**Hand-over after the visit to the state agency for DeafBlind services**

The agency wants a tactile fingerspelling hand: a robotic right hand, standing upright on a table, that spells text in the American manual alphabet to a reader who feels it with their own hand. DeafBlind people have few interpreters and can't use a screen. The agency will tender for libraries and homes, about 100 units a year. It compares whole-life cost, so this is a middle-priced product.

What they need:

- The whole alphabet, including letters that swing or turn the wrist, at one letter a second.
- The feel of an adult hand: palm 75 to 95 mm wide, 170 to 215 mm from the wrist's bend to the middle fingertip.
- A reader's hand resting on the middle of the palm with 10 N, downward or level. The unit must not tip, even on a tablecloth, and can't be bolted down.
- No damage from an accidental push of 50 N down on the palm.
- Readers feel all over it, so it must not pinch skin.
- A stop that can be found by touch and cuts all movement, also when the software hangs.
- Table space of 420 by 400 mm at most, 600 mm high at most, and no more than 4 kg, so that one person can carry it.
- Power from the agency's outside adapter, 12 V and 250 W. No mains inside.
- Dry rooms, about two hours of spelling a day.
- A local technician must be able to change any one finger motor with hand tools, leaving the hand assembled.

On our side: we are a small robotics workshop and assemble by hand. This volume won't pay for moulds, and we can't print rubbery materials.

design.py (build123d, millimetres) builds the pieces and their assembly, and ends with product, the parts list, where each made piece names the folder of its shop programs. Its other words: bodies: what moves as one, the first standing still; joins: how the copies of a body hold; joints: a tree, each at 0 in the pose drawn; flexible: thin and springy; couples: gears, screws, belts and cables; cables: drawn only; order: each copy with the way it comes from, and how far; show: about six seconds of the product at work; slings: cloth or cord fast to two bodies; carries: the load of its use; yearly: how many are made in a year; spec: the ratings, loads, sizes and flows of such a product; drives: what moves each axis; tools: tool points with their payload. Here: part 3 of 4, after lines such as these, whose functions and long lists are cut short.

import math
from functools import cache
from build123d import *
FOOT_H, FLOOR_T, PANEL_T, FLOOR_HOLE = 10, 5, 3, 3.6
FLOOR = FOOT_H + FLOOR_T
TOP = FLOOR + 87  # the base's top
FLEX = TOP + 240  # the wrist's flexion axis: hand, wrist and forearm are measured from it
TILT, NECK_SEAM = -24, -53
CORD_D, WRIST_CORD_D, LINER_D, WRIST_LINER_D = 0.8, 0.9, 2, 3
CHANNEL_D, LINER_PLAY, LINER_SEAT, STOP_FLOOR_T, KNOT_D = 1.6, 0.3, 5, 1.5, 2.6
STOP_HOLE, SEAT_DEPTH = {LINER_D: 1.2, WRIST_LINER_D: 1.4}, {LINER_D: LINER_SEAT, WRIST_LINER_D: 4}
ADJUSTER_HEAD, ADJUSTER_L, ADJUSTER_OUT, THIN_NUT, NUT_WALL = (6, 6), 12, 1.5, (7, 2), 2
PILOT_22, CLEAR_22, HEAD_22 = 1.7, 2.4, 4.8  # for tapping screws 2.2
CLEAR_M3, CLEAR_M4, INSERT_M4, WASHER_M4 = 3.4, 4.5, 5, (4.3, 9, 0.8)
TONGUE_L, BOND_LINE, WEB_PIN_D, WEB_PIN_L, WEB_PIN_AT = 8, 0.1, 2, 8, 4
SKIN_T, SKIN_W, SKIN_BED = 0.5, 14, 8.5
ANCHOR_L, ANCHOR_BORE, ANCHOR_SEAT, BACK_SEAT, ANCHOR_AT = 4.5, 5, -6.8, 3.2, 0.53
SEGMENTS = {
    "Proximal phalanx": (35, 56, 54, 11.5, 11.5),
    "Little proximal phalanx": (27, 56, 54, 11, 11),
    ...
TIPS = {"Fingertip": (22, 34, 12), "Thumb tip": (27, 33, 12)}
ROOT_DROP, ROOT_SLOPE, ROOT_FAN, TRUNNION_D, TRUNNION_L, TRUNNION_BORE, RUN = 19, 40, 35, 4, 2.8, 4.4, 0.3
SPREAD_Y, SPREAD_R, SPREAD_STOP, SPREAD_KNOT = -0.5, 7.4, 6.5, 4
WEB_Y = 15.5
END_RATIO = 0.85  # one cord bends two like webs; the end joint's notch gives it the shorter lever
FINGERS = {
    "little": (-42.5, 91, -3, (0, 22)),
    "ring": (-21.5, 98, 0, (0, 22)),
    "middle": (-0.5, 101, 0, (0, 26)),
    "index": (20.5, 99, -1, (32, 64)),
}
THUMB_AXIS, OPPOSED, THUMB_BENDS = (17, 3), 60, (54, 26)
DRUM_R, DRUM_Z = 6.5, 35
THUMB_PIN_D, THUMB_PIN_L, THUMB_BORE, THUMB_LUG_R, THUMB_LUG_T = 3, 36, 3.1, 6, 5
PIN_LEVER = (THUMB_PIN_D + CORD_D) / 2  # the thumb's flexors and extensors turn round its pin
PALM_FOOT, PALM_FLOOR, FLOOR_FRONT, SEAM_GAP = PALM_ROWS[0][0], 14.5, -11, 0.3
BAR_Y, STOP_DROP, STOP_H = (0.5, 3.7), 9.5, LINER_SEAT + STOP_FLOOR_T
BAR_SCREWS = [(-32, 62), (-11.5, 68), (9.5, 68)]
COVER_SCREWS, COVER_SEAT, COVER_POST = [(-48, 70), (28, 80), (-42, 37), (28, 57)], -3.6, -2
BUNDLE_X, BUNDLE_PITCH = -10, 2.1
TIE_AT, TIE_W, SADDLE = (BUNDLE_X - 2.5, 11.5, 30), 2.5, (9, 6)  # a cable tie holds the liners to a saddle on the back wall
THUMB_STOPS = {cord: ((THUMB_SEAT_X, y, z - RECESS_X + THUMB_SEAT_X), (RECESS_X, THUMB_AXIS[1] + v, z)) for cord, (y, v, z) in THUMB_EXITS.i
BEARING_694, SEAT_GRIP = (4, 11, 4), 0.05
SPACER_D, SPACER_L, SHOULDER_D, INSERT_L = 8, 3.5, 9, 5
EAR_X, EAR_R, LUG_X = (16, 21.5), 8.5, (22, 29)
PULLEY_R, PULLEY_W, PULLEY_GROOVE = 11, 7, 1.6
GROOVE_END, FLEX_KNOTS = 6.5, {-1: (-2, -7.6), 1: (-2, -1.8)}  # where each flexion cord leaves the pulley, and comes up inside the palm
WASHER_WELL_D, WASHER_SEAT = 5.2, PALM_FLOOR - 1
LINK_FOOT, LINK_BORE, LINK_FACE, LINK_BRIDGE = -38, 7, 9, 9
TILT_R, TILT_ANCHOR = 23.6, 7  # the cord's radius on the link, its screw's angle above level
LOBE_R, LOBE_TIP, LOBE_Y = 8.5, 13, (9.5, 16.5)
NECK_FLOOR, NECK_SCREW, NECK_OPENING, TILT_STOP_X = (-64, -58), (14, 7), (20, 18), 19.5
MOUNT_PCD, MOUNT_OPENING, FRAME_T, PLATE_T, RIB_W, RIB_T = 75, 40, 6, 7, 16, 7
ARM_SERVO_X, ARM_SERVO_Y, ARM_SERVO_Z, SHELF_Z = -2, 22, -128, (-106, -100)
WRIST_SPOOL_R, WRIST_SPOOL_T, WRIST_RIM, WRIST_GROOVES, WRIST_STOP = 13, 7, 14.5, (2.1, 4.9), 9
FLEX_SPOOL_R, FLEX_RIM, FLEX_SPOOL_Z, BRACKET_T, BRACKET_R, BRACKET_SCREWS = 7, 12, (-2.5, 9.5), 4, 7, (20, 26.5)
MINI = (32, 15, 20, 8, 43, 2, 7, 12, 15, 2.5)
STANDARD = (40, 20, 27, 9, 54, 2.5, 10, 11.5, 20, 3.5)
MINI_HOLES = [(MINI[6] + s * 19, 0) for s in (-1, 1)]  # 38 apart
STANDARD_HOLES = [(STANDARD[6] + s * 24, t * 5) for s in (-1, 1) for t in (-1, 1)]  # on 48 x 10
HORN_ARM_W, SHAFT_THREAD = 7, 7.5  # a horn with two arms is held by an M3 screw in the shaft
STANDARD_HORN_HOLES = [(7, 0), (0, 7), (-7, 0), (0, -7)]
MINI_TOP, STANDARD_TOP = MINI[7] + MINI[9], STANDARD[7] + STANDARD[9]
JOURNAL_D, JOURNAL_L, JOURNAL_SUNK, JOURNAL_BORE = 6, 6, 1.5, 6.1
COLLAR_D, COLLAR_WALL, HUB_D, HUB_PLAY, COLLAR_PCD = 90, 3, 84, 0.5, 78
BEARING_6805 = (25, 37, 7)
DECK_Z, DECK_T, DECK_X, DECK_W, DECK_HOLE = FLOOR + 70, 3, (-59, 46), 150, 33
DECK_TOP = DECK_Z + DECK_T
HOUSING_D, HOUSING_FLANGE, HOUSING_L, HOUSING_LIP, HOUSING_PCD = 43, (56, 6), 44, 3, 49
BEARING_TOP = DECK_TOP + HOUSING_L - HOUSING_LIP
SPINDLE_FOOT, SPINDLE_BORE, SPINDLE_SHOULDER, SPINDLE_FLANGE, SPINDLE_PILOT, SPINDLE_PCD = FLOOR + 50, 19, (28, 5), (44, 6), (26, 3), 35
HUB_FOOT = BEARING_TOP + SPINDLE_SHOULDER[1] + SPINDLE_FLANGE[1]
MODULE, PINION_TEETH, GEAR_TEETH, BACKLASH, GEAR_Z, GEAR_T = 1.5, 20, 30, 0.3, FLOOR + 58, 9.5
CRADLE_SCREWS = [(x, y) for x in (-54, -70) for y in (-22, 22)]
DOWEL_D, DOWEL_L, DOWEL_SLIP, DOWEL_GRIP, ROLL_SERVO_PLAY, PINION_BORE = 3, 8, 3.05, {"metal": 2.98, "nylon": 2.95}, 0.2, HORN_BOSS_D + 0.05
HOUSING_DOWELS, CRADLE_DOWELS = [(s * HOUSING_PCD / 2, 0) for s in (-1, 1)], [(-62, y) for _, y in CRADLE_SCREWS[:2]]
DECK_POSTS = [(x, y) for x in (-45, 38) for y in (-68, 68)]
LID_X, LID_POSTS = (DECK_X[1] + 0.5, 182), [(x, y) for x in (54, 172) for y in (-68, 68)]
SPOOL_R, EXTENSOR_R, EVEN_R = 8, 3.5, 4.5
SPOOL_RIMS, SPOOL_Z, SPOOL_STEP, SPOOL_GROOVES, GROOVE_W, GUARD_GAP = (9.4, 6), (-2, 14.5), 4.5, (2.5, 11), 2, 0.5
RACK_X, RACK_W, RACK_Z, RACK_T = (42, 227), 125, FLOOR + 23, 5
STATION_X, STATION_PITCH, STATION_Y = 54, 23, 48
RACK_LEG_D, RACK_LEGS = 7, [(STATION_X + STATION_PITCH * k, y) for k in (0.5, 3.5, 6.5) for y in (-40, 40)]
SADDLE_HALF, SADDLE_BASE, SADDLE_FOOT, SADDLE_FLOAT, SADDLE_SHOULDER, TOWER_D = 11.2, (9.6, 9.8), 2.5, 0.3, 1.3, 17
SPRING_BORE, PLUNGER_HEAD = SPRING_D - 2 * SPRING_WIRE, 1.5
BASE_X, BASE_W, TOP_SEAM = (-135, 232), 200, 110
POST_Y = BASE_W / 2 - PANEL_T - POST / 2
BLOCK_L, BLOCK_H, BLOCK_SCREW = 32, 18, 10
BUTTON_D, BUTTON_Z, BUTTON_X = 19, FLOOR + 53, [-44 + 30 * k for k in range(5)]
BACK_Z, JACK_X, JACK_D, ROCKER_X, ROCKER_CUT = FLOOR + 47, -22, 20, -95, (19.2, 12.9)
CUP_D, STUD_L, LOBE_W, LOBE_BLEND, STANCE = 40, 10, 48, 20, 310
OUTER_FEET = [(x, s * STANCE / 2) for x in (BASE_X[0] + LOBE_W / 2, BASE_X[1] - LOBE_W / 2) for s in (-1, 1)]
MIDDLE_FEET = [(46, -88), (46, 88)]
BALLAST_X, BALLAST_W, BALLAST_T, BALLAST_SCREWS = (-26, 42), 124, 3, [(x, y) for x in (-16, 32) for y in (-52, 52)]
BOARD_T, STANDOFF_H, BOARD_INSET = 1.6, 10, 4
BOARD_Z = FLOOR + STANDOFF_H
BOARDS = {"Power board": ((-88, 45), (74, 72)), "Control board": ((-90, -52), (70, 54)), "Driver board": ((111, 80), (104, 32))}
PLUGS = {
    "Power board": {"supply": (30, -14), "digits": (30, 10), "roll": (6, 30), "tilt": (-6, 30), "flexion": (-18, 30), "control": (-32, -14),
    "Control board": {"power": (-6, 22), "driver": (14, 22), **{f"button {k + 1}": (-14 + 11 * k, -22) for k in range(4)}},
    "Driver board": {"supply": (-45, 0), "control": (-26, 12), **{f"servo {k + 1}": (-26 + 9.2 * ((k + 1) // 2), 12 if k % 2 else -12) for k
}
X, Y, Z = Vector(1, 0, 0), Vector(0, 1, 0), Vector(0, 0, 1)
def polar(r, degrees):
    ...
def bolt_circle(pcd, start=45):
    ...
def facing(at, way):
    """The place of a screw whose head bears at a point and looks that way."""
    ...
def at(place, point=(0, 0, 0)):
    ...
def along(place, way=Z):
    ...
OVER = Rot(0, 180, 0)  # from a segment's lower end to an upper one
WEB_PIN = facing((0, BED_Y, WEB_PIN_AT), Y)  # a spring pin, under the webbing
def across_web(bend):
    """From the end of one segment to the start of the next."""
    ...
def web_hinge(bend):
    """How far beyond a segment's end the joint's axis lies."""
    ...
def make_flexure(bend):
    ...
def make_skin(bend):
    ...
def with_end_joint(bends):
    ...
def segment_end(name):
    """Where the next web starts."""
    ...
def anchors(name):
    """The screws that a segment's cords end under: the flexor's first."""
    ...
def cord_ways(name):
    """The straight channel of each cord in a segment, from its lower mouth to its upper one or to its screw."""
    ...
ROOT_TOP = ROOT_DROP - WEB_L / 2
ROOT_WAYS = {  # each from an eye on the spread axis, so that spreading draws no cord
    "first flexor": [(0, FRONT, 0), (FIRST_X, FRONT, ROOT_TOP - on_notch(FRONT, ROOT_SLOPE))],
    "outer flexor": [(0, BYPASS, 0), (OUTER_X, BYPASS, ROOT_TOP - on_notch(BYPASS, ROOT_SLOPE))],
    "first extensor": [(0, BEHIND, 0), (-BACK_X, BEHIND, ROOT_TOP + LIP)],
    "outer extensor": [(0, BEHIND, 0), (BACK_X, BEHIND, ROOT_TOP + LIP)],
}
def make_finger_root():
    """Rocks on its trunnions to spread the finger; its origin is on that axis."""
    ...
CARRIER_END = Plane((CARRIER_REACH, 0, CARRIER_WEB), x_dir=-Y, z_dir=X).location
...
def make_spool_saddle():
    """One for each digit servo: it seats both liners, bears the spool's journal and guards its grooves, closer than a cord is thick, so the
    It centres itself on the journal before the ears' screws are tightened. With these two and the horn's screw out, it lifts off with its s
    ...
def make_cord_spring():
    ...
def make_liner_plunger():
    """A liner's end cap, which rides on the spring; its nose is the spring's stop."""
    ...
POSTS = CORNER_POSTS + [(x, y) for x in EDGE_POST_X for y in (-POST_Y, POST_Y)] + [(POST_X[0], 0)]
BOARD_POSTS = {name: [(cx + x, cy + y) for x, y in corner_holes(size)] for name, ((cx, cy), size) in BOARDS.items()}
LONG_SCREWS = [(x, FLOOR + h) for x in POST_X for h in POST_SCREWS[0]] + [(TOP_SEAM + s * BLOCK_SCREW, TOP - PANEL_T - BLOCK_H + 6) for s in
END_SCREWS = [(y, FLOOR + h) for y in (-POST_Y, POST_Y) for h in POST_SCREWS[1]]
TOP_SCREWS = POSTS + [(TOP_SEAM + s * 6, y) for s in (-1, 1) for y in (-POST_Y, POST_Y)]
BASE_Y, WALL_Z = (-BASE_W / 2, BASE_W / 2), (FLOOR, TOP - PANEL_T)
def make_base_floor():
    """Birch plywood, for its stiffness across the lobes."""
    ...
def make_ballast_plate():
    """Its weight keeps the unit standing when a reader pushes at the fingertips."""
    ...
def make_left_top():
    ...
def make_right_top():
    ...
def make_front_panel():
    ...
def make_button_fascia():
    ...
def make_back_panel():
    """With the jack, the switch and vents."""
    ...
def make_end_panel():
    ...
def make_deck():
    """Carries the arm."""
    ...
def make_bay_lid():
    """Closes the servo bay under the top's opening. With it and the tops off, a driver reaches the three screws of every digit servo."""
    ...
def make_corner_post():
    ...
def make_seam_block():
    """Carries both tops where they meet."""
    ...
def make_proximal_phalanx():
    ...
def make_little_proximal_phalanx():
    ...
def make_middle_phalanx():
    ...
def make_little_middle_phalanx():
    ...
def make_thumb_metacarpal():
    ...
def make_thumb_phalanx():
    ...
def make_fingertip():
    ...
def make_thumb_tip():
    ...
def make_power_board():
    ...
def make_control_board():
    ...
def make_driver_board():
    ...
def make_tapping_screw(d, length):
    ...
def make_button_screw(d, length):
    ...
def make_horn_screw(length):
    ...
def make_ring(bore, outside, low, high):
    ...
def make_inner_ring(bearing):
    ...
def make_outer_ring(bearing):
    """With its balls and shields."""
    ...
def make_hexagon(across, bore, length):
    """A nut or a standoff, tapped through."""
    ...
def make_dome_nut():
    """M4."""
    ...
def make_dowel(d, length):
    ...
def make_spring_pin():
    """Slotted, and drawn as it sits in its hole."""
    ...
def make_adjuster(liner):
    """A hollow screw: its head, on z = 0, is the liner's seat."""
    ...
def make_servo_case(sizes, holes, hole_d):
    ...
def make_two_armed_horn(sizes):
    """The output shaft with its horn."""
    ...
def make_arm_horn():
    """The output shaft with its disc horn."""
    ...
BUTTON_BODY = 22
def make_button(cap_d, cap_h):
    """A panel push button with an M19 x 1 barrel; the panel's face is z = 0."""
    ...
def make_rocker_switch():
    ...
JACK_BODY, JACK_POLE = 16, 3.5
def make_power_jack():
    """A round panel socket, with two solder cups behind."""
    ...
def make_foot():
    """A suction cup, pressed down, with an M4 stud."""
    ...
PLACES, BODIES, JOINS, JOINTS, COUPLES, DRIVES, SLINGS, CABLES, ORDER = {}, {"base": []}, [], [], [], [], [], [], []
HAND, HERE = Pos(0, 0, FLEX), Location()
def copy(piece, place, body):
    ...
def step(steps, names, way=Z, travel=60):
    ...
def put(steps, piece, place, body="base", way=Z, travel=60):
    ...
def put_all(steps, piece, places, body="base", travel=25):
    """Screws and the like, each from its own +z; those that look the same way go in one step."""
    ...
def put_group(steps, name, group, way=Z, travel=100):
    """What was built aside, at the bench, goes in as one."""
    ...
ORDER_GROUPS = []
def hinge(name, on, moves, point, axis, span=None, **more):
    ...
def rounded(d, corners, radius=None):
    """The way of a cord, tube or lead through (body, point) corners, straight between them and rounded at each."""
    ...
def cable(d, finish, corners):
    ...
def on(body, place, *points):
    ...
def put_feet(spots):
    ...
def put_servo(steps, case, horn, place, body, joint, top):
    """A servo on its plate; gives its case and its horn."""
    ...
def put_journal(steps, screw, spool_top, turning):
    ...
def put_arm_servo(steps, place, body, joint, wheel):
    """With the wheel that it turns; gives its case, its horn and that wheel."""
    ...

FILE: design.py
def put_station(steps, joint, cords, place):
    """A digit servo, its spool, and its saddle with adjuster and spring."""
    turning, top, own = f"{joint} servo", place * Pos(0, 0, MINI_TOP), []
    pair = put_servo(steps, "Digit servo case", "Digit servo horn", place, "base", joint, MINI_TOP)
    spool = put(steps, "Digit spool" if SPOOL_R in spool_radii(cords) else "Even spool", top, turning, travel=10)
    put(own, "Spool saddle", place)
    put_adjusters(own, "Digit adjuster", [place * ADJUSTER_FACE], "base")
    put(own, "Cord spring", place * SPRING_SEAT, way=along(place * SPRING_SEAT), travel=10)
    put(own, "Liner plunger", place * PLUNGER_PLACE, way=along(place * SPRING_SEAT), travel=15)
    put_group(steps, f"{joint} saddle", own, travel=40)
    put_journal(steps, "Horn screw", top * Pos(0, 0, SPOOL_Z[1]), turning)
    put_all(steps, "Small screw", [place * Pos(x, y, MINI[5] + SADDLE_FOOT) for x, y in MINI_HOLES], travel=40)
    return *pair, spool


ADJUSTER_TOP = THIN_NUT[1] + ADJUSTER_OUT + ADJUSTER_HEAD[1]


def put_adjusters(steps, piece, faces, body):
    """Each with its lock nut, through the wall that has that face, into the nut behind it."""
    step(steps, [copy("Adjuster nut", face * Pos(0, 0, -NUT_WALL - THIN_NUT[1]), body) for face in faces], along(faces[0], X), 12)
    put_all(steps, "Adjuster nut", faces, body, 5)
    put_all(steps, piece, [face * Pos(0, 0, THIN_NUT[1] + ADJUSTER_OUT) for face in faces], body, 17)


def drive(joint, ratio, rated, peak, speed, gear=None, past=None):
    """ratio: turns of the servo for one of the joint. past: a joint that its cords cross, and whose turning it has to follow."""
    case, horn, wheel = SERVOS[joint]
    COUPLES.append({"follows": f"{joint} servo", "drive": joint, "ratio": round(ratio, 3), **({"between": [wheel, gear]} if gear else {"cable": True})})
    DRIVES.append({"joint": joint, "by": [case, horn], "rated": rated, "peak": peak, "speed": speed, **({"with": past} if past else {})})


# ---------------------------------------------------------------- floor, rack and boards
floor = put(ORDER, "Base floor", Pos(0, 0, FOOT_H))
put_feet(MIDDLE_FEET)
under_floor = lambda spots: [facing((x, y, FOOT_H), -Z) for x, y in spots]
put_all(ORDER, "Corner post", [Pos(x, y, FLOOR) for x, y in POSTS])
put_all(ORDER, "Long screw", under_floor(POSTS))
put(ORDER, "Ballast plate", Pos(0, 0, FLOOR))
put_all(ORDER, "M3x8 screw", under_floor(BALLAST_SCREWS))

rack = []
put(rack, "Servo rack", HERE)
SERVOS = {joint: put_station(rack, joint, cords, place) for (joint, cords), place in zip(DIGIT_DRIVES, STATION_PLACES)}
put_group(ORDER, "rack", rack)
put_all(ORDER, "Long screw", under_floor(RACK_LEGS))

for name, posts in BOARD_POSTS.items():
    put_all(ORDER, "Board standoff", [Pos(x, y, FLOOR) for x, y in posts])
    put_all(ORDER, "M3x10 screw", under_floor(posts))
    put(ORDER, name, Pos(*BOARDS[name][0], BOARD_Z), travel=100)
    put_all(ORDER, "M3x6 screw", [Pos(x, y, BOARD_Z + BOARD_T) for x, y in posts])
put_all(ORDER, "Deck standoff", [Pos(x, y, FLOOR) for x, y in DECK_POSTS + LID_POSTS])
put_all(ORDER, "M4 screw", under_floor(DECK_POSTS + LID_POSTS))

# ---------------------------------------------------------------- roll axis
# The bearings sit K7 in the housing. The spindle is pressed into the upper one, k5, while a tube backs its inner ring from below;
# the lower one then slides on, with retaining compound. The machine screws on what turns have a locking patch.
roll, cradle = [], []


def put_roll_bearing(z):
    outer, inner = copy("Roll bearing outer ring", Pos(0, 0, z), "base"), copy("Roll bearing inner ring", Pos(0, 0, z), "forearm")
    step(roll, [outer, inner], -Z, 70)
    JOINS.append([outer, housing, "press"])
    return inner


housing = put(roll, "Bearing housing", Pos(0, 0, DECK_TOP))
JOINS += [[dowel, housing, "press"] for dowel in put_all(roll, "Dowel", [facing((x, y, DECK_Z + DOWEL_L), -Z) for x, y in HOUSING_DOWELS])]
upper_ring = put_roll_bearing(BEARING_TOP - BEARING_6805[2])
spindle = put(roll, "Roll spindle", Pos(0, 0, SPINDLE_FOOT), "forearm", travel=90)
put(roll, "Bearing sleeve", Pos(0, 0, DECK_TOP + BEARING_6805[2]), way=-Z, travel=70)
JOINS += [[upper_ring, spindle, "press"], [put_roll_bearing(DECK_TOP), spindle, "glue"]]
put(roll, "Deck", Pos(0, 0, DECK_Z), way=-Z)
put_all(roll, "M3x8 screw", [facing((x, y, DECK_Z), -Z) for x, y in bolt_circle(HOUSING_PCD)])
put(roll, "Lower collar", HERE, travel=80)
put_all(roll, "Short screw", [facing((x, y, DECK_Z), -Z) for x, y in bolt_circle(COLLAR_PCD)])
gear = put(roll, "Roll gear", HERE, "forearm", -Z)
put_all(roll, "M3x8 screw", [GEAR_SCREW], "forearm")
hanger = put(cradle, "Servo cradle", HERE)
JOINS += [[dowel, hanger, "press"] for dowel in put_all(cradle, "Dowel", [Pos(x, y, DECK_TOP - DOWEL_L) for x, y in CRADLE_DOWELS])]
SERVOS["roll"] = put_arm_servo(cradle, ROLL_SERVO_PLACE, "base", "roll", "Roll pinion")
put_group(roll, "roll drive", cradle, -Z)
put_all(roll, "Short screw", [Pos(x, y, DECK_TOP) for x, y in CRADLE_SCREWS])
put_group(ORDER, "roll unit", roll)
put_all(ORDER, "M4 screw", [Pos(x, y, DECK_TOP) for x, y in DECK_POSTS])
hinge("roll", "base", "forearm", (0, 0, COLLAR_SPLIT), Z, (-90, 90))
# The three arm servos give 0.95 N m continuously, and their torque limit is set to 1.6 N m; a push beyond that turns them back.
ARM_RATED, ARM_PEAK = 0.95, 1.6
drive("roll", -GEAR_TEETH / PINION_TEETH, 1.3, 2.2, 180, gear)

# ---------------------------------------------------------------- the base's panels
upright = lambda y: Plane.XZ.offset(-y).location
front, back = [], []
put(front, "Front panel", upright(BASE_Y[0] + PANEL_T))
put(front, "Button fascia", upright(BASE_Y[0]), way=-Y)
buttons = [upright(BASE_Y[0] - PANEL_T) * Pos(x, BUTTON_Z) for x in BUTTON_X]
put_all(front, "Push button", buttons[:-1], travel=40)
put_all(front, "Stop button", buttons[-1:], travel=40)
put_all(front, "Button nut", [facing((x, BASE_Y[0] + PANEL_T, BUTTON_Z), Y) for x in BUTTON_X], travel=30)
put_group(ORDER, "front", front, -Y)
back_panel = put(back, "Back panel", upright(BASE_Y[1]))
jack, rocker = (Plane((x, BASE_Y[1], BACK_Z), x_dir=X, z_dir=Y).location for x in (JACK_X, ROCKER_X))
put_all(back, "Power jack", [jack])
put_all(back, "Jack nut", [facing((JACK_X, BASE_Y[1] - PANEL_T, BACK_Z), -Y)])
JOINS.append([*put_all(back, "Rocker switch", [rocker]), back_panel, "snap"])
put_group(ORDER, "back", back, Y)
put_all(ORDER, "Seam block", [Pos(TOP_SEAM, y, WALL_Z[1] - BLOCK_H) for y in (-POST_Y, POST_Y)])
put_all(ORDER, "Short screw", [facing((x, y, z), Y * y) for y in BASE_Y for x, z in LONG_SCREWS])
for x, side in zip(BASE_X, (-1, 1)):
    put(ORDER, "End panel", Plane.YZ.offset(x - PANEL_T * (side > 0)).location, way=X * side)
    put_all(ORDER, "Short screw", [facing((x, y, z), X * side) for y, z in END_SCREWS])
put_feet(OUTER_FEET)

# ---------------------------------------------------------------- forearm
hub = put(ORDER, "Roll hub", HERE, "forearm")
put_all(ORDER, "M3x10 screw", [Pos(x, y, HUB_FOOT + HUB_BASE_T) for x, y in bolt_circle(SPINDLE_PCD)], "forearm", 40)
JOINS += [[insert, hub, "press"] for insert in put_all(ORDER, "Insert", [Pos(x, y, COLLAR_TOP) for x, y in bolt_circle(MOUNT_PCD)], "forearm")]  # knurled, and pressed in hot
put(ORDER, "Upper collar", HERE, "forearm")
put_all(ORDER, "Short screw", RING_SEATS, "forearm")
frame = []
put(frame, "Forearm frame", HAND, "forearm")
put_adjusters(frame, "Wrist adjuster", [HAND * face for face in SHELF_FACES], "forearm")
put_group(ORDER, "forearm frame", frame)
put_all(ORDER, "M4 screw", [Pos(x, y, COLLAR_TOP + FRAME_T) for x, y in bolt_circle(MOUNT_PCD)], "forearm")
for joint, place in ARM_SERVOS.items():
    SERVOS[joint] = put_arm_servo(ORDER, HAND * place, "forearm", joint, "Flexion spool" if joint == "flexion" else "Wrist spool")
neck = put(ORDER, "Neck", HAND, "forearm")
put_all(ORDER, "Long screw", [HAND * Pos(s * NECK_SCREW[0], t * NECK_SCREW[1], NECK_FLOOR[1]) for s in (-1, 1) for t in (-1, 1)], "forearm", 60)

# ---------------------------------------------------------------- wrist
def put_pivot(face, holder, body):
    """A spacer, a bearing and a screw into the link's insert, from the face of the lobe or lug that holds the bearing."""
    width = BEARING_694[2]
    put(ORDER, "Pivot spacer", face * Pos(0, 0, -width - SPACER_L), "link", along(face), 20)
    outer, inner = copy("Wrist bearing outer ring", face * Pos(0, 0, -width), body), copy("Wrist bearing inner ring", face * Pos(0, 0, -width), "link")
    step(ORDER, [outer, inner], along(face), 20)
    JOINS.append([outer, holder, "press"])
    put_all(ORDER, "M4 screw", [face], "link")


def wrist_drive(joint, ratio, liner_yield, speed):
    drive(joint, ratio, *(round(torque * abs(ratio) * liner_yield, 2) for torque in (ARM_RATED, ARM_PEAK)), speed)


TILT_YIELD, FLEX_YIELD = 0.75, 0.66  # the part of the pull that passes the liners' bends
wrist = []
link = put(wrist, "Wrist link", HAND, "link")
seats = [facing((0, s * LINK_FACE, TILT), Y * s) for s in (-1, 1)] + [facing((s * EAR_X[1], 0, 0), X * s) for s in (-1, 1)]
JOINS += [[insert, link, "press"] for insert in put_all(wrist, "Insert", [HAND * seat for seat in seats], "link")]  # knurled, and pressed in hot
put_all(wrist, "Cord screw", [HAND * place * Pos(0, 0, WRIST_CORD_D / 3) for place in TILT_ANCHORS], "link")
put_group(ORDER, "wrist link", wrist)
for side in (-1, 1):
    put_pivot(HAND * facing((0, side * LOBE_Y[1], TILT), Y * side), neck, "forearm")
hinge("tilt", "forearm", "link", (0, 0, FLEX + TILT), Y, (-25, 25))
wrist_drive("tilt", -TILT_R / WRIST_SPOOL_R, TILT_YIELD, 148)

# ---------------------------------------------------------------- hand
hand = []
core = put(hand, "Palm core", HAND, "palm")
put_all(hand, "Knot washer", [HAND * Pos(x, y, WASHER_SEAT) for x, y in FLEX_KNOTS.values()], "palm", 4)
FINGER_RANGES, THUMB_RANGES, OPPOSITION = (90, 95, 82), (68, 90, 77), 105  # from straight; the thumb's root from level, over its ledge, up to the palm
# A digit servo gives 0.45 N m continuously. Its current limit goes with each move. To shut, it follows the joint's angle, just above what webs and cords ask,
# and rises to 0.7 N m, or 88 N at the spool, only once the finger is in place. It is 0.13 to open, or 37 N,
# just short of the spring's stop; 0.45 either way on an even spool. Six tenths of a pull pass the liner, and eight tenths of that the lined channels of a fist.
# Under a quarter of the reader's hand, a full fist asks 0.28 N m of a knuckle's servo (0.44 with the outer joints straight) and 0.4 of the outer joints'.
DIGIT_RATED, DIGIT_PEAK, LINER_YIELD, CHANNEL_YIELD = 0.45, 0.7, 0.6, 0.8
MEAN_LEVER, SHUT_LEVER = 10, 2.4  # of a flexor, over its notch's travel, and no less at a shut knuckle or middle joint; of an extensor, at a shut joint
SPRING_SET, SPRING_SHUT = 21, {FIRST_CORDS: 15, OUTER_CORDS: 9}
CORD_ENDS, DRAWN = {}, {}


def digit_drive(joint, lever, speed, past=None):
    """Rated with the joint shut, by what the lower cord gives less what the sprung one takes."""
    cords = dict(DIGIT_DRIVES)[joint]
    (radius, back), spring, even = spool_radii(cords), SPRING_SHUT.get(cords, SPRING_SET), cords not in SPRING_SHUT
    passed = LINER_YIELD * (CHANNEL_YIELD if cords == OUTER_CORDS else 1)
    drag = spring / LINER_YIELD * (lever if even else SHUT_LEVER)
    gives = lambda torque: round(((1000 * torque + spring * back) / radius * passed * min(lever, MEAN_LEVER) - drag) / 1000, 2)
    drive(joint, lever / radius, gives(DIGIT_RATED), gives(DIGIT_RATED if even else DIGIT_PEAK), speed, past=past)


def lining(body, place, ways):
    """PTFE tube, 1.6 by 1, in the outer flexor's channel."""
    cable(CHANNEL_D, "black plastic", on(body, place, *ways["outer flexor"]))


def put_digit(steps, digit, lower, body, start, pieces, joints, bends, ranges, cords):
    """Three webs and three segments with their webbing, from the end of a root or of the thumb's carrier; leads the cords on through them."""
    for piece, joint, bend, most in zip(pieces, joints, with_end_joint(bends), ranges):
        joint, place = f"{digit} {joint}", start * across_web(bend)
        web = put(steps, f"Flexure {bend}", start, body, along(start), 20)
        pins = put_all(steps, "Web pin", [start * OVER * WEB_PIN], body, 12)
        own = []
        segment = put(own, piece, place, joint)
        put_all(own, "Anchor screw", [place * anchor for anchor in anchors(piece)], joint)
        if anchors(piece):
            put_group(steps, f"{joint} segment", own, along(place), 20)
        else:
            step(steps, [segment], along(place), 20)
        pins += put_all(steps, "Web pin", [place * WEB_PIN], joint, 12)
        JOINS.extend([[pins[0], lower, "press"], [pins[0], web, "press"], [pins[1], segment, "press"], [pins[1], web, "press"]])
        skin = put(steps, f"Back webbing {bend}", start, body, along(start * Rot(bend / 2, 0, 0), Y), 10)
        JOINS.extend([[strip, end, "glue"] for strip in (web, skin) for end in (lower, segment)])
        SLINGS.append([skin, body, joint])
        for cord, way in cord_ways(piece).items():
            cords[cord] += on(joint, place, *way)
        hinge(joint, body, joint, at(start, (0, 0, web_hinge(bend))), along(start, X), (-bend - (piece in TIPS), most - bend), flexes=web)
        DRAWN[joint], lower, body = bend, segment, joint
        if piece in SEGMENTS:
            lining(joint, place, cord_ways(piece))
            start = place * segment_end(piece)
    first, middle, end = (f"{digit} {joint}" for joint in joints)
    # One flexor crosses both outer joints, and their webs share its stroke; a fist takes 40 mm of it, or 290 degrees of the spool.
    digit_drive(first, MEAN_LEVER, 300, "thumb opposition" if digit == "thumb" else None)
    digit_drive(middle, MEAN_LEVER * (1 + END_RATIO), 240, first)
    COUPLES.append({"follows": end, "drive": middle, "ratio": END_RATIO, "cable": True})


for name, (x, z, lean, bends) in FINGERS.items():
    finger, body, place = [], f"{name} spread", HAND * Pos(x, WEB_Y, z - ROOT_DROP) * Rot(0, lean, 0)
    root = put(finger, "Finger root", place, body)
    cords = CORD_ENDS[name] = {cord: on("palm", HAND, *stop) for cord, stop in finger_stops(name).items()}
    for cord, way in ROOT_WAYS.items():
        cords[cord] += on(body, place, *way)
    lining(body, place, ROOT_WAYS)
    for cord, s in (("left spread", -1), ("right spread", 1)):
        cords[cord] += on(body, place, *[(s * u, SPREAD_Y, v) for u, v in (polar(SPREAD_R + 0.1, -15), (SPREAD_R + 0.1, SPREAD_KNOT))])
    pieces = ["Little proximal phalanx", "Little middle phalanx", "Fingertip"] if name == "little" else ["Proximal phalanx", "Middle phalanx", "Fingertip"]
    put_digit(finger, name, root, body, place * Pos(0, 0, ROOT_TOP), pieces, ("knuckle", "middle", "end"), bends, FINGER_RANGES, cords)
    put_group(hand, f"{name} finger", finger, -Y, 60)
    hinge(body, "palm", body, place.position, Y, (-20 - lean, 20 - lean))
    digit_drive(body, SPREAD_R, 120)
    DRAWN[body] = lean
put(hand, "Knuckle bar", HAND, "palm", -Y)
put_all(hand, "Bar screw", [HAND * facing((x, BAR_Y[0], z), -Y) for x, z in BAR_SCREWS], "palm")
put(hand, "Palm cover", HAND, "palm", -Y)
put_all(hand, "Cover screw", [HAND * facing((x, COVER_SEAT, z), -Y) for x, z in COVER_SCREWS] + [HAND * SIDE_SCREW], "palm")

thumb, body, place = [], "thumb opposition", HAND * Pos(*THUMB_AXIS, 0) * Rot(0, 0, -OPPOSED)
carrier = put(thumb, "Thumb carrier", place, body)
put_all(thumb, "Anchor screw", [place * DRUM_ANCHOR], body)
cords = CORD_ENDS["thumb"] = {cord: on("palm", HAND, *stop) for cord, stop in THUMB_STOPS.items()}
round_axis = lambda r, z, angles: on("palm", HAND * Pos(*THUMB_AXIS, z), *[(*polar(r, a), 0) for a in angles])
for cord, (inner, mouth) in CARRIER_WAYS.items():
    cords[cord] += round_axis(PIN_LEVER + 0.3, inner[2], (80, 50)) + on(body, place, mouth)
cords["back turn"] += round_axis(DRUM_R + 0.2, DRUM_Z, range(90, -61 - OPPOSED, -30)) + on(body, place, (*polar(DRUM_R + 0.2, -90), DRUM_Z))
cords["front turn"] += round_axis(DRUM_R + 0.2, DRUM_Z, range(240, 601 - OPPOSED, 30)) + on(body, place, (*polar(DRUM_R + 0.2, -90), DRUM_Z))
put_digit(thumb, "thumb", carrier, body, place * CARRIER_END, ["Thumb metacarpal", "Thumb phalanx", "Thumb tip"], ("root", "middle", "end"), THUMB_BENDS, THUMB_RANGES, cords)
put_group(hand, "thumb", thumb, along(place, X), 40)
put(hand, "Thumb pin", HAND * Pos(*THUMB_AXIS, PALM_FOOT), "palm", -Z)
put_all(hand, "Lock screw", [HAND * LOCK_SCREW], "palm")
hinge(body, "palm", body, at(place, (0, 0, DRUM_Z)), -Z, (-OPPOSED, OPPOSITION - OPPOSED))
digit_drive(body, DRUM_R, 200)
DRAWN[body] = OPPOSED
next(joint for joint in JOINTS if joint["name"] == "thumb root")["after"] = {body: -OPPOSED}  # opposed, the root meets the palm at 60 degrees

put_group(ORDER, "hand", hand)
for side in (-1, 1):
    put_pivot(HAND * facing((side * LUG_X[1], 0, 0), X * side), core, "palm")
hinge("flexion", "link", "palm", (0, 0, FLEX), X, (-30, 70))
wrist_drive("flexion", (PULLEY_R - 0.5) / FLEX_SPOOL_R, FLEX_YIELD, 180)  # the reader's hand asks 0.63 N m on the palm, and 1.4 on the fingers

for turn in (0, 180):
    put(ORDER, "Forearm shell", HAND * Rot(0, 0, turn), "forearm", along(Rot(0, 0, turn), -Y), 80)
    put_all(ORDER, "Cover screw", [HAND * Rot(0, 0, turn) * place for place in shell_screws()], "forearm")

# The base is closed last, once the cords are taut; it opens again with the arm in place.
put(ORDER, "Bay lid", Pos(0, 0, DECK_Z), travel=40)
put_all(ORDER, "M4 screw", [Pos(x, y, DECK_Z + PANEL_T) for x, y in LID_POSTS])
put(ORDER, "Left top", Pos(0, 0, WALL_Z[1]), way=-X, travel=250)
put(ORDER, "Right top", Pos(0, 0, WALL_Z[1]), travel=40)
put_all(ORDER, "Short screw", [Pos(x, y, TOP) for x, y in TOP_SCREWS])


# ---------------------------------------------------------------- cords and their liners
def tendon(d, liner_d, spool_end, liner, far_end):
    """A liner from stop to stop, and the cord that runs on through it at both ends."""
    bends = rounded(liner_d, liner, SWEEP_R)
    through = rounded(d, spool_end + liner[:1])[:-1] + bends + rounded(d, liner[-1:] + far_end)[1:]
    CABLES.extend([{"d": liner_d, "finish": "blackened steel", "through": bends}, {"d": d, "finish": "grey plastic", "through": through}])


def off_spool(body, turning, centre, radius, across, ahead, side):
    # The last quarter of the cord's turn in the spool's groove, up to where it leaves
    spot = lambda a: Vector(centre) + across * side * polar(radius + 0.3, a)[0] + ahead * polar(radius + 0.3, a)[1]
    return [(turning, spot(-80)), (body, spot(-55)), (body, spot(-30)), (body, spot(-5)), (body, spot(15))]


# The thirty liners rise as one bundle: a column for each digit, a row for each of its cords. Their sweep under the spindle is slack for the wrist.
# A flexed wrist draws up to 0.8 mm of each cord: the springs give it on the upper cords, and the servos pay it out on the lower ones.
SWEEP_R, LANE_Z = 18, FLOOR + 35
for k, ((joint, cords), place) in enumerate(zip(DIGIT_DRIVES, STATION_PLACES)):
    digit = joint.split()[0]
    seats = [place * ADJUSTER_FACE * Pos(0, 0, ADJUSTER_TOP - LINER_SEAT), place * PLUNGER_PLACE * Pos(0, 0, PLUNGER_HEAD - LINER_SEAT)]
    for cord, stop, s, radius, groove in zip(cords, seats, (1, -1), spool_radii(cords), SPOOL_GROOVES):
        u, v = (2 - k // 3) * BUNDLE_PITCH, (list(THUMB_STOPS if digit == "thumb" else FINGER_STOPS).index(cord) - 2.5) * BUNDLE_PITCH
        (_, seat), (_, out), *beyond = CORD_ENDS[digit][cord]
        into, ahead = (out - seat).normalized(), along(stop)
        liner = on("base", HERE, stop.position, stop.position + ahead * (v - stop.position.Y) / ahead.Y, (u, v, LANE_Z + u), (u, v, DECK_TOP + 10))
        liner += on("forearm", HAND, (u, v, HUB_FOOT - FLEX), (u, v, SHELF_Z[1]), (u - 3, v, NECK_FLOOR[0] - 6), (u - 3, v, NECK_FLOOR[1] + 2))
        liner += on("link", HAND, (BUNDLE_X + u, v, LINK_FOOT - 3), (BUNDLE_X + u, v, -4))
        if digit == "thumb":
            liner += [("palm", seat - into * (seat.X - BUNDLE_X - u + 1.5) / into.X)]
        else:
            liner += on("palm", HAND, (BUNDLE_X + u, v + 1, PALM_FLOOR), (TIE_AT[0] + BUNDLE_PITCH / 2 + u, TIE_AT[1] - 3 * BUNDLE_PITCH + v, TIE_AT[2] + 2))
            liner += on("palm", HAND, (-4, v + 9, 47)) * (digit == "index")  # over the thumb's recess
            liner += [("palm", seat - into * (6 if digit == "index" else 8))]
        liner += [("palm", seat + into * LINER_SEAT)]
        start = off_spool(f"{joint} servo", f"{joint} servo", at(place, (0, 0, MINI_TOP + groove)), radius, along(place, Y), along(place, X), s) + on("base", stop, (0, 0, -13))
        tendon(CORD_D, LINER_D, start, liner, [("palm", out + into / 2), *beyond])
cable(17, "black fabric", on("forearm", HAND, (0, 0, COLLAR_TOP + FRAME_T - FLEX), (0, 0, SHELF_Z[1]), (-2.5, 0, FRAME_TOP - FRAME_T - 6)))  # braided sleeve
x, y, z = TIE_AT
cable(1, "black plastic", on("palm", HAND, (x, y + 2.3, z), (x + 6.2, y + 2.3, z), (x + 6.2, y - 14, z), (x - 6.2, y - 14, z), (x - 6.2, y + 2.3, z), (x, y + 2.3, z)))  # the cable tie

for (joint, place), side in zip(ARM_SERVOS.items(), (-1, 1)):
    for (x, y), adjusted in zip(SHELF_STOPS[joint], (False, True)):
        s, foot = side * (-1 if adjusted else 1), SHELF_Z[1] - SEAT_DEPTH[WRIST_LINER_D] + ADJUSTER_TOP * adjusted
        start = off_spool(f"{joint} servo", f"{joint} servo", at(HAND, (x, place.position.Y, ARM_SERVO_Z)), FLEX_SPOOL_R if joint == "flexion" else WRIST_SPOOL_R, Y, Z, s) + on("forearm", HAND, (x, y, SHELF_Z[0] - 1 - 3 * adjusted))
        liner = on("forearm", HAND, (x, y, foot), (x, y, foot + 10))
        if joint == "tilt":
            x = s * TILT_STOP_X
            liner += on("forearm", HAND, *([] if adjusted else [(x / 2, -13, -85)]), (x, 0, -76), (x, 0, NECK_FLOOR[0] + SEAT_DEPTH[WRIST_LINER_D]))
            end = on("forearm", HAND, (x, 0, NECK_FLOOR[1] + 1)) + on("link", HAND, *[(s * c, 0, TILT + h) for c, h in (polar(TILT_R + 0.2, -14), polar(TILT_R + 0.9, 0))])
        else:
            (seat, out), knot, groove = FLEX_STOPS[s], FLEX_KNOTS[s], s * PULLEY_GROOVE
            into = (out - seat).normalized()
            liner += on("forearm", HAND, (6.5, 3 * s, -74), (6.5, 3 * s, NECK_FLOOR[1] + 3)) + on("link", HAND, seat - into * 9, seat + into * SEAT_DEPTH[WRIST_LINER_D])
            wrap = [(groove, s * c, h) for c, h in (polar(PULLEY_R - 0.3, a) for a in range(-20, 46, 20))]
            end = on("link", HAND, out + into) + on("palm", HAND, *wrap, (groove, s * GROOVE_END, PALM_FOOT - 0.5), (*knot, WASHER_SEAT), (*knot, WASHER_SEAT + 2))
        tendon(WRIST_CORD_D, WRIST_LINER_D, start, liner, end)


# ---------------------------------------------------------------- wiring
def plug(board, name, high, aside=(0, 0)):
    """A point at that height over a plug of a board."""
    (cx, cy), (x, y) = BOARDS[board][0], PLUGS[board][name]
    return cx + x + aside[0], cy + y + aside[1], BOARD_Z + BOARD_T + high


def wire(d, finish, *points):
    cable(d, finish, on("base", HERE, *points))


def servo_lead(corners, pins):
    """Ground, supply and bus side by side; at the plug, the last two corners, they fan out to its pins."""
    for k, colour in enumerate(("brown", "red", "orange"), -1):
        cable(CORE_D, f"{colour} plastic", [(body, p + X * (CORE_D if n < len(corners) - 2 else pins) * k) for n, (body, p) in enumerate(corners)])


def between(a, b, high):
    """From one upright plug over to another."""
    return [plug(*a, 6), plug(*a, high), plug(*b, high), plug(*b, 6)]


POLE, CORE_D, ARM_LEAD_D, TERMINAL_Z = 2.54, 1.1, 3, BOARD_Z + BOARD_T + 4
HEAVY_D = 3.2  # wires of 2.5 square millimetres
terminal = lambda name, s, out: plug("Power board", name, 4, (out, -s * POLE))
for s, colour in ((1, "red plastic"), (-1, "black plastic")):
    cup, inlet, outlet = at(jack, (s * JACK_POLE, 0, -JACK_BODY - 4)), Vector(terminal("supply", s, 2)), Vector(terminal("digits", s, 2))
    wire(HEAVY_D, colour, cup, (cup.X, 58, cup.Z), (cup.X, inlet.Y + 14, inlet.Z + 14), (cup.X - 6, inlet.Y, inlet.Z), inlet)
    goal = plug("Driver board", "supply", 4, (-2, -s * POLE))
    wire(HEAVY_D, colour, outlet, (-34 + 2 * s, outlet.Y, TERMINAL_Z), (-18 + 2 * s, goal[1], TERMINAL_Z), goal)
    tab, over = at(rocker, (s * 3.5, 0, -17)), plug("Power board", "switch", 22, (0, 1.25 * s))
    wire(1.4, "red plastic", tab, tab - Y * 12, (over[0] + s, 44, FLOOR + 34), (over[0] + s, over[1] + 10, over[2]), over, plug("Power board", "switch", 6, (0, 1.25 * s)))
wire(2.5, "grey plastic", *between(("Power board", "control"), ("Control board", "power"), 22))
start, goal = plug("Control board", "driver", 18), plug("Driver board", "control", 28)
wire(2.5, "grey plastic", plug("Control board", "driver", 6), start, (-13, -34, FLOOR + 22), (-13, 50, FLOOR + 22), (20, 88, goal[2]), goal, plug("Driver board", "control", 6))
for k, place in enumerate(buttons):
    board, name = ("Control board", f"button {k + 1}") if k < 4 else ("Power board", "stop")
    for s in (-1, 1):  # along the front wall, one pair under the other
        pin = (1.25 * s, 0) if k < 4 else (0, 1.25 * s)
        low, tab, over = FLOOR + 37.5 - 2.4 * k + 0.6 * s, at(place, (4 * s, 0, -BUTTON_BODY - 3)), plug(board, name, 22, pin)
        way = [(over[0] + 8, tab.Y, low + 1)] if k < 4 else [(-36, tab.Y, low), (-36 + s, -52, FLOOR + 38), (over[0] + s, -40, FLOOR + 40), (over[0] + s, over[1] - 12, over[2])]
        wire(1.1, "yellow plastic", tab, (tab.X, tab.Y, low), *way, over, plug(board, name, 6, pin))
for k, (x, side) in enumerate(STATIONS):  # the digit servos' leads; the front row's lie on the floor, under the rack
    head, low, y = plug("Driver board", f"servo {k + 1}", 6), FLOOR + 1.2, side * (STATION_Y - MINI[6]) + MINI[0] / 2
    rise, gap, high = head[0] + (5.6 if side > 0 else 1), RACK_W / 2 + 0.75, FLOOR + 27 - 2 * side
    start = Vector(x, y, RACK_Z - MINI[2] + 2)
    way = [start + Y * 4.5, (rise, gap, start.Z + 3 + k % 3)] if side > 0 else [start + Y * 4, (x, y + 14, low), (x, 54, low), (rise, 59, low + k % 2), (rise, gap, low + 6)]
    servo_lead(on("base", HERE, start, *way, (rise, gap, high), (head[0], head[1], high), head), 2)
# The arm servos' leads are round and sheathed; two of them rise through the spindle, beside the liners.
foot = at(ROLL_SERVO_PLACE, (-4, -STANDARD[1] / 2, 5 - STANDARD[2]))
wire(ARM_LEAD_D, "dark grey plastic", foot, foot + Y * 14, (foot.X - 4, 44, FLOOR + 36), plug("Power board", "roll", 24), plug("Power board", "roll", 6))
for (joint, place), side in zip(ARM_SERVOS.items(), (-1, 1)):
    lane, heel = (-7.3, side * 1.6), at(HAND * place, (STANDARD[6] + STANDARD[0] / 2 - 20, -side * STANDARD[1] / 2, 6 - STANDARD[2]))
    above = on("forearm", HERE, heel, (heel.X, side * 2.5, heel.Z - 4), (-14, side * 2.5, COLLAR_TOP), (*lane, HUB_FOOT + HUB_BASE_T + 4))
    low = FLOOR + 31 + 1.6 * side
    cable(ARM_LEAD_D, "dark grey plastic", above + on("base", HERE, (*lane, DECK_Z), (*lane, low), (-10, 36 + 2 * side, low), (-45, 47 + 2 * side, FLOOR + 42), plug("Power board", joint, 30), plug("Power board", joint, 6)))


def copies(piece, shape):
    return [place * shape for place in PLACES[piece]]


if __name__ == "__main__":
    assembly = Compound(children=[
        *copies("Proximal phalanx", make_proximal_phalanx()),  # Proximal phalanx
        *copies("Little proximal phalanx", make_little_proximal_phalanx()),  # Little proximal phalanx
        *copies("Middle phalanx", make_middle_phalanx()),  # Middle phalanx
        *copies("Little middle phalanx", make_little_middle_phalanx()),  # Little middle phalanx
        *copies("Thumb metacarpal", make_thumb_metacarpal()),  # Thumb metacarpal
        *copies("Thumb phalanx", make_thumb_phalanx()),  # Thumb phalanx
        *copies("Fingertip", make_fingertip()),  # Fingertip
        *copies("Thumb tip", make_thumb_tip()),  # Thumb tip
        *copies("Finger root", make_finger_root()),  # Finger root
        *copies("Thumb carrier", make_thumb_carrier()),  # Thumb carrier
        *copies("Palm core", make_palm_core()),  # Palm core
        *copies("Palm cover", make_palm_cover()),  # Palm cover
        *copies("Knuckle bar", make_knuckle_bar()),  # Knuckle bar
        *copies("Wrist link", make_wrist_link()),  # Wrist link
        *copies("Neck", make_neck()),  # Neck
        *copies("Forearm shell", make_forearm_shell()),  # Forearm shell
        *copies("Forearm frame", make_forearm_frame()),  # Forearm frame
        *copies("Roll hub", make_roll_hub()),  # Roll hub
        *copies("Upper collar", make_upper_collar()),  # Upper collar
        *copies("Lower collar", make_lower_collar()),  # Lower collar
        *copies("Roll gear", make_roll_gear()),  # Roll gear
        *copies("Roll pinion", make_roll_pinion()),  # Roll pinion
        *copies("Servo cradle", make_servo_cradle()),  # Servo cradle
        *copies("Servo rack", make_servo_rack()),  # Servo rack
        *copies("Spool saddle", make_spool_saddle()),  # Spool saddle
        *copies("Liner plunger", make_liner_plunger()),  # Liner plunger
        *copies("Cord spring", make_cord_spring()),  # Cord spring
        *copies("Corner post", make_corner_post()),  # Corner post
        *copies("Seam block", make_seam_block()),  # Seam block
        *copies("Bearing sleeve", make_bearing_sleeve()),  # Bearing sleeve
        *copies("Digit spool", make_digit_spool()),  # Digit spool
        *copies("Even spool", make_even_spool()),  # Even spool
        *copies("Wrist spool", make_wrist_spool()),  # Wrist spool
        *copies("Flexion spool", make_flexion_spool()),  # Flexion spool
        *copies("Spool bracket", make_spool_bracket()),  # Spool bracket
        *copies("Flexure 0", make_flexure(0)),  # Flexure 0
        *copies("Flexure 19", make_flexure(19)),  # Flexure 19
        *copies("Flexure 22", make_flexure(22)),  # Flexure 22
        *copies("Flexure 26", make_flexure(26)),  # Flexure 26
        *copies("Flexure 32", make_flexure(32)),  # Flexure 32
        *copies("Flexure 54", make_flexure(54)),  # Flexure 54
        *copies("Flexure 64", make_flexure(64)),  # Flexure 64
        *copies("Back webbing 0", make_skin(0)),  # Back webbing 0
        *copies("Back webbing 19", make_skin(19)),  # Back webbing 19
        *copies("Back webbing 22", make_skin(22)),  # Back webbing 22
        *copies("Back webbing 26", make_skin(26)),  # Back webbing 26
        *copies("Back webbing 32", make_skin(32)),  # Back webbing 32
        *copies("Back webbing 54", make_skin(54)),  # Back webbing 54
        *copies("Back webbing 64", make_skin(64)),  # Back webbing 64
        *copies("Base floor", make_base_floor()),  # Base floor
        *copies("Ballast plate", make_ballast_plate()),  # Ballast plate
        *copies("Left top", make_left_top()),  # Left top
        *copies("Right top", make_right_top()),  # Right top
        *copies("Front panel", make_front_panel()),  # Front panel
        *copies("Back panel", make_back_panel()),  # Back panel
        *copies("End panel", make_end_panel()),  # End panel
        *copies("Bay lid", make_bay_lid()),  # Bay lid
        *copies("Button fascia", make_button_fascia()),  # Button fascia
        *copies("Deck", make_deck()),  # Deck
        *copies("Bearing housing", make_bearing_housing()),  # Bearing housing
        *copies("Roll spindle", make_roll_spindle()),  # Roll spindle
        *copies("Power board", make_power_board()),  # Power board
        *copies("Control board", make_control_board()),  # Control board
        *copies("Driver board", make_driver_board()),  # Driver board
        *copies("Digit servo case", make_servo_case(MINI, MINI_HOLES, CLEAR_22)),  # Digit servo case
        *copies("Digit servo horn", make_two_armed_horn(MINI)),  # Digit servo horn

        *copies("Arm servo case", make_servo_case(STANDARD, STANDARD_HOLES, CLEAR_M3)),  # Arm servo case
        *copies("Arm servo horn", make_arm_horn()),  # Arm servo horn
        *copies("Flexion servo horn", make_two_armed_horn(STANDARD)),  # Flexion servo horn
        *copies("Spool journal", make_ring(3.2, JOURNAL_D, 0, JOURNAL_L)),  # Spool journal
        *copies("Wrist bearing inner ring", make_inner_ring(BEARING_694)),  # Wrist bearing inner ring
        *copies("Wrist bearing outer ring", make_outer_ring(BEARING_694)),  # Wrist bearing outer ring
        *copies("Roll bearing inner ring", make_inner_ring(BEARING_6805)),  # Roll bearing inner ring
        *copies("Roll bearing outer ring", make_outer_ring(BEARING_6805)),  # Roll bearing outer ring
        *copies("Pivot spacer", make_ring(4.2, SPACER_D, 0, SPACER_L)),  # Pivot spacer
        *copies("Knot washer", make_ring(2.2, 5, 0, 0.3)),  # Knot washer
        *copies("Thumb pin", make_dowel(THUMB_PIN_D, THUMB_PIN_L)),  # Thumb pin
        *copies("Dowel", make_dowel(DOWEL_D, DOWEL_L)),  # Dowel
        *copies("Web pin", make_spring_pin()),  # Web pin
        *copies("Digit adjuster", make_adjuster(LINER_D)),  # Digit adjuster
        *copies("Wrist adjuster", make_adjuster(WRIST_LINER_D)),  # Wrist adjuster
        *copies("Adjuster nut", make_hexagon(THIN_NUT[0], 4, THIN_NUT[1])),  # Adjuster nut
        *copies("Insert", make_ring(4, INSERT_M4, -INSERT_L, 0)),  # Insert
        *copies("Anchor screw", make_tapping_screw(2.2, ANCHOR_L)),  # Anchor screw
        *copies("Cord screw", make_tapping_screw(2.9, 6.5)),  # Cord screw
        *copies("Small screw", make_tapping_screw(2.2, 9.5)),  # Small screw
        *copies("Cover screw", make_tapping_screw(2.2, 6.5)),  # Cover screw
        *copies("Bar screw", make_tapping_screw(2.2, 9.5)),  # Bar screw
        *copies("Lock screw", make_tapping_screw(2.2, LOCK_SCREW_L)),  # Lock screw
        *copies("Short screw", make_tapping_screw(2.9, 9.5)),  # Short screw
        *copies("Long screw", make_tapping_screw(2.9, 13)),  # Long screw
        *copies("Horn screw", make_horn_screw(25)),  # Horn screw
        *copies("Flexion horn screw", make_horn_screw(20)),  # Flexion horn screw
        *copies("M3x6 screw", make_button_screw(3, 6)),  # M3x6 screw
        *copies("M3x8 screw", make_button_screw(3, 8)),  # M3x8 screw
        *copies("M3x10 screw", make_button_screw(3, 10)),  # M3x10 screw
        *copies("M4 screw", make_button_screw(4, 12)),  # M4 screw
        *copies("Board standoff", make_hexagon(5.5, 3, STANDOFF_H)),  # Board standoff
        *copies("Deck standoff", make_hexagon(7, 4, DECK_Z - FLOOR)),  # Deck standoff
        *copies("Push button", make_button(16, 7)),  # Push button
        *copies("Stop button", make_button(26, 12)),  # Stop button
        *copies("Button nut", make_hexagon(22, BUTTON_D, 3)),  # Button nut
        *copies("Rocker switch", make_rocker_switch()),  # Rocker switch
        *copies("Power jack", make_power_jack()),  # Power jack
        *copies("Jack nut", make_hexagon(24, JACK_D, 4)),  # Jack nut
        *copies("Foot", make_foot()),  # Foot
        *copies("Foot washer", make_ring(*WASHER_M4[:2], 0, WASHER_M4[2])),  # Foot washer
        *copies("Foot nut", make_dome_nut()),  # Foot nut
    ])


# ================================================================ the product
def made(names, material, finish):
    return {name: {"folder": name.lower().replace(" ", "_"), "material": material, "finish": finish} for name in names}


def tapped(holes, d, pitch, low, high):
    return [{"male": False, "d": d, "pitch": pitch, "from": [x, y, high], "to": [x, y, low]} for x, y in holes]


def adjuster(liner, grams):
    thread = {"male": True, "d": 4, "pitch": 0.7, "from": [0, 0, 0], "to": [0, 0, -ADJUSTER_L]}
    return {"bought": f"barrel adjuster M4 x {ADJUSTER_L} for {liner} mm casing", "finish": "brass", "material": "brass", "grams": grams, "threads": [thread]}


def sign(seconds, **angles):
    """A hand shape, in degrees from rest; a finger takes (spread, knuckle, middle), the thumb (opposition, root, middle)."""
    move = {joint: angles.get(joint, 0) for joint in ("roll", "tilt", "flexion")}
    for digit in [*FINGERS, "thumb"]:
        joints = [f"{digit} {joint}" for joint in (("opposition", "root", "middle") if digit == "thumb" else ("spread", "knuckle", "middle"))]
        move |= {joint: angle - DRAWN[joint] for joint, angle in zip(joints, angles.get(digit, [DRAWN[joint] for joint in joints]))}
    return {"move": move, "seconds": seconds}


FOLDED, LIFTED, RAISED, THUMB_OUT = (0, 62, 70), (0, 25, 30), (0, 0, 0), (0, 20, 0)
DIGIT_SERVO = "mini bus servo 32 x 15 x 32, steel gears, ball-raced shaft, 360 deg, 12 V, 1.4 N m, 0.1 s per 60 deg, 1.5 A stalled, magnetic encoder, current limit, overheat cut-out, with horn"
ARM_SERVO = "bus servo 40 x 20 x 38, 12 V, 2.9 N m, 45 rpm, 2.7 A stalled, magnetic encoder, torque limit, with horn"
WEBBING = {"bought": f"elastic webbing {SKIN_W} x {SKIN_T}, 20 long, 3 N at 60% stretch", "finish": "black rubber", "material": "fabric", "grams": 0.1, "flexible": True}
BUTTON_THREAD = [{"male": True, "d": BUTTON_D, "pitch": 1, "from": [0, 0, 0], "to": [0, 0, -16]}]

product = {
    "name": "Tatum T1 fingerspelling hand",
    "yearly": 100,
    "pieces": {
        **made([*SEGMENTS, *TIPS, "Finger root", "Thumb carrier", "Palm core", "Palm cover", "Knuckle bar", "Wrist link", "Neck", "Forearm shell", "Forearm frame", "Roll hub", "Upper collar", "Lower collar"], "PA12", "black plastic"),
        **made(["Roll gear", "Roll pinion", "Servo cradle", "Servo rack", "Spool saddle", "Liner plunger", "Digit spool", "Even spool", "Wrist spool", "Flexion spool", "Spool bracket"], "PA12", "white plastic"),
        **made(["Cord spring"], "spring steel", "steel"),
        **made(["Corner post", "Seam block"], "PETG", "black plastic"),
        **made(["Bearing sleeve"], "PETG", "light grey plastic"),
        **{name: piece | {"flexible": True} for name, piece in made([name for name in PLACES if name.startswith("Flexure")], "rubber", "black rubber").items()},  # polyurethane rubber sheet of 95 Shore A
        **{name: WEBBING for name in PLACES if name.startswith("Back webbing")},
        **made(["Base floor"], "plywood", "black paint"),
        **made(["Ballast plate"], "stainless steel 304", "steel"),
        **made(["Left top", "Right top", "Front panel", "Back panel", "End panel", "Bay lid"], "acrylic", "black plastic"),
        **made(["Button fascia"], "acrylic", "grey plastic"),
        **made(["Deck"], "aluminium 5052-H32", "black anodised aluminium"),
        **made(["Bearing housing", "Roll spindle"], "aluminium 6061-T6", "aluminium"),
        **made(BOARDS, "FR4", "green plastic"),
        "Digit servo case": {"bought": DIGIT_SERVO, "finish": "blue plastic", "material": "PA6-GF30", "grams": 32},
        "Digit servo horn": {"bought": DIGIT_SERVO, "finish": "aluminium", "material": "aluminium", "grams": 1.5, "threads": tapped([(0, 0)], 3, 0.5, MINI_TOP - SHAFT_THREAD, MINI_TOP)},
        "Arm servo case": {"bought": ARM_SERVO, "finish": "dark grey plastic", "material": "PA6-GF30", "grams": 54},
        "Arm servo horn": {"bought": ARM_SERVO, "finish": "aluminium", "material": "aluminium", "grams": 5, "threads": tapped(STANDARD_HORN_HOLES, 3, 0.5, STANDARD[7], STANDARD_TOP)},
        "Flexion servo horn": {"bought": ARM_SERVO, "finish": "aluminium", "material": "aluminium", "grams": 3, "threads": tapped([(0, 0)], 3, 0.5, STANDARD_TOP - SHAFT_THREAD, STANDARD_TOP)},
        "Spool journal": {"bought": f"round spacer 3.2 x {JOURNAL_D} x {JOURNAL_L}", "finish": "steel", "material": "stainless steel 304", "grams": 0.95},
        "Wrist bearing inner ring": {"bought": "ball bearing 694ZZ 4 x 11 x 4", "finish": "steel", "material": "bearing steel 100Cr6", "grams": 0.5},
        "Wrist bearing outer ring": {"bought": "ball bearing 694ZZ 4 x 11 x 4", "finish": "steel", "material": "bearing steel 100Cr6", "grams": 1.2},
        "Roll bearing inner ring": {"bought": "BEARING 6805"},
        "Roll bearing outer ring": {"bought": "BEARING 6805"},
        "Pivot spacer": {"bought": "round spacer 4.2 x 8 x 3.5", "finish": "steel", "material": "stainless steel 304", "grams": 1},
        "Knot washer": {"bought": "ISO7089 M2"},
        "Thumb pin": {"bought": f"ISO2338 {THUMB_PIN_D}x{THUMB_PIN_L}"},
        "Dowel": {"bought": f"ISO2338 {DOWEL_D}x{DOWEL_L}"},
        "Web pin": {"bought": f"spring pin ISO 8752 {WEB_PIN_D} x {WEB_PIN_L}", "finish": "blackened steel", "material": "spring steel", "grams": 0.12},
        "Digit adjuster": adjuster(LINER_D, 1.8),
        "Wrist adjuster": adjuster(WRIST_LINER_D, 2),
        "Adjuster nut": {"bought": "ISO4035 M4"},
        "Insert": {"bought": f"INSERT M4x{INSERT_L}"},
        "Anchor screw": {"bought": f"TAPPING 2.2x{ANCHOR_L}"},
        "Cord screw": {"bought": "TAPPING 2.9x6.5"},
        "Small screw": {"bought": "TAPPING 2.2x9.5"},
        "Cover screw": {"bought": "TAPPING 2.2x6.5", "finish": "blackened steel"},
        "Bar screw": {"bought": "TAPPING 2.2x9.5"},
        "Lock screw": {"bought": f"TAPPING 2.2x{LOCK_SCREW_L}"},
        "Short screw": {"bought": "TAPPING 2.9x9.5"},
        "Long screw": {"bought": "TAPPING 2.9x13"},
        "Horn screw": {"bought": "ISO7045 M3x25"},
        "Flexion horn screw": {"bought": "ISO7045 M3x20"},
        "M3x6 screw": {"bought": "ISO7380 M3x6"},
        "M3x8 screw": {"bought": "ISO7380 M3x8"},
        "M3x10 screw": {"bought": "ISO7380 M3x10"},
        "M4 screw": {"bought": "ISO7380 M4x12", "finish": "steel"},
        "Board standoff": {"bought": "hexagon standoff M3 x 10", "finish": "brass", "material": "brass", "grams": 1.6, "threads": tapped([(0, 0)], 3, 0.5, 0, STANDOFF_H)},
        "Deck standoff": {"bought": "hexagon standoff M4 x 70", "finish": "aluminium", "material": "aluminium", "grams": 8, "threads": tapped([(0, 0)], 4, 0.7, 0, DECK_Z - FLOOR)},
        "Push button": {"bought": "push button 19 mm, momentary, 24 V 2 A", "finish": "steel", "material": "stainless steel 304", "grams": 16, "threads": BUTTON_THREAD},
        "Stop button": {"bought": "mushroom stop button 19 mm, latching, normally closed, 24 V 2 A", "finish": "red plastic", "material": "PA6", "grams": 18, "threads": BUTTON_THREAD},
        "Button nut": {"bought": "panel nut M19 x 1", "finish": "steel", "material": "brass", "grams": 3, "threads": tapped([(0, 0)], BUTTON_D, 1, 0, 3)},
        "Rocker switch": {"bought": "SWITCH rocker"},
        "Power jack": {"bought": "round panel power socket, 2 poles, keyed, M20 x 1, 24 V 30 A", "finish": "black plastic", "material": "PA6", "grams": 11, "threads": [{"male": True, "d": JACK_D, "pitch": 1, "from": [0, 0, 0], "to": [0, 0, -10]}]},
        "Jack nut": {"bought": "panel nut M20 x 1", "finish": "black plastic", "material": "PA6", "grams": 1, "threads": tapped([(0, 0)], JACK_D, 1, 0, 4)},
        "Foot": {"bought": f"suction foot {CUP_D} with stud M4 x {STUD_L}, holds 35 N", "finish": "black rubber", "material": "rubber", "grams": 7, "threads": [{"male": True, "d": 4, "pitch": 0.7, "from": [0, 0, STUD_L], "to": [0, 0, 0]}]},
        "Foot washer": {"bought": "ISO7089 M4"},
        "Foot nut": {"bought": "DIN1587 M4"},
    },
    "bodies": BODIES,
    "joins": JOINS,
    "joints": JOINTS,
    "couples": COUPLES,
    "slings": SLINGS,
    "drives": DRIVES,
    "tools": [{"on": core, "at": [-10, -12, FLEX + 50], "payload_kg": 1}],  # the reader's hand, resting on the palm
    "carries": [{"on": [core], "newtons": 10}],
    # Supply: an outside adapter, 12 V 21 A, to the socket (30 A), and by 2.5 mm2 wires to the power board. Each servo limits its own current: all eighteen at their peak draw 14.5 A.
    # Logic rail: through a 0.75 A resettable fuse and the rocker switch to the relay's coil and the 5 V 1 A regulator; by a four-core lead to the control board, which makes its own 3.3 V.
    # Motor rail, 12 V, through the power board's 30 A relay: its coil runs through the stop button (two yellow wires) and a transistor that the control board's watchdog holds on.
    #   Roll, tilt and flexion servos, 2.7 A stalled each, with their encoders: a 3 A resettable fuse and a sheathed three-core lead each (12 V, ground, bus); two rise through the spindle.
    #   Digit rail, behind a 15 A fuse, by 2.5 mm2 wires to the driver board: fifteen servos with their encoders, 0.75 A at their limit (0.5 on even spools, 10 A in all), 1.5 A stalled without it;
    #   a 1.25 A resettable fuse and a three-core lead each (12 V, ground, bus). Every servo reports its place, load and heat, and goes limp when it is held too long.
    # Inputs: four push buttons, two wires each, to the control board; the servo bus runs from there to the power board, and by a two-core lead to the driver board.
    "cables": CABLES,
    "order": ORDER_GROUPS + ORDER,
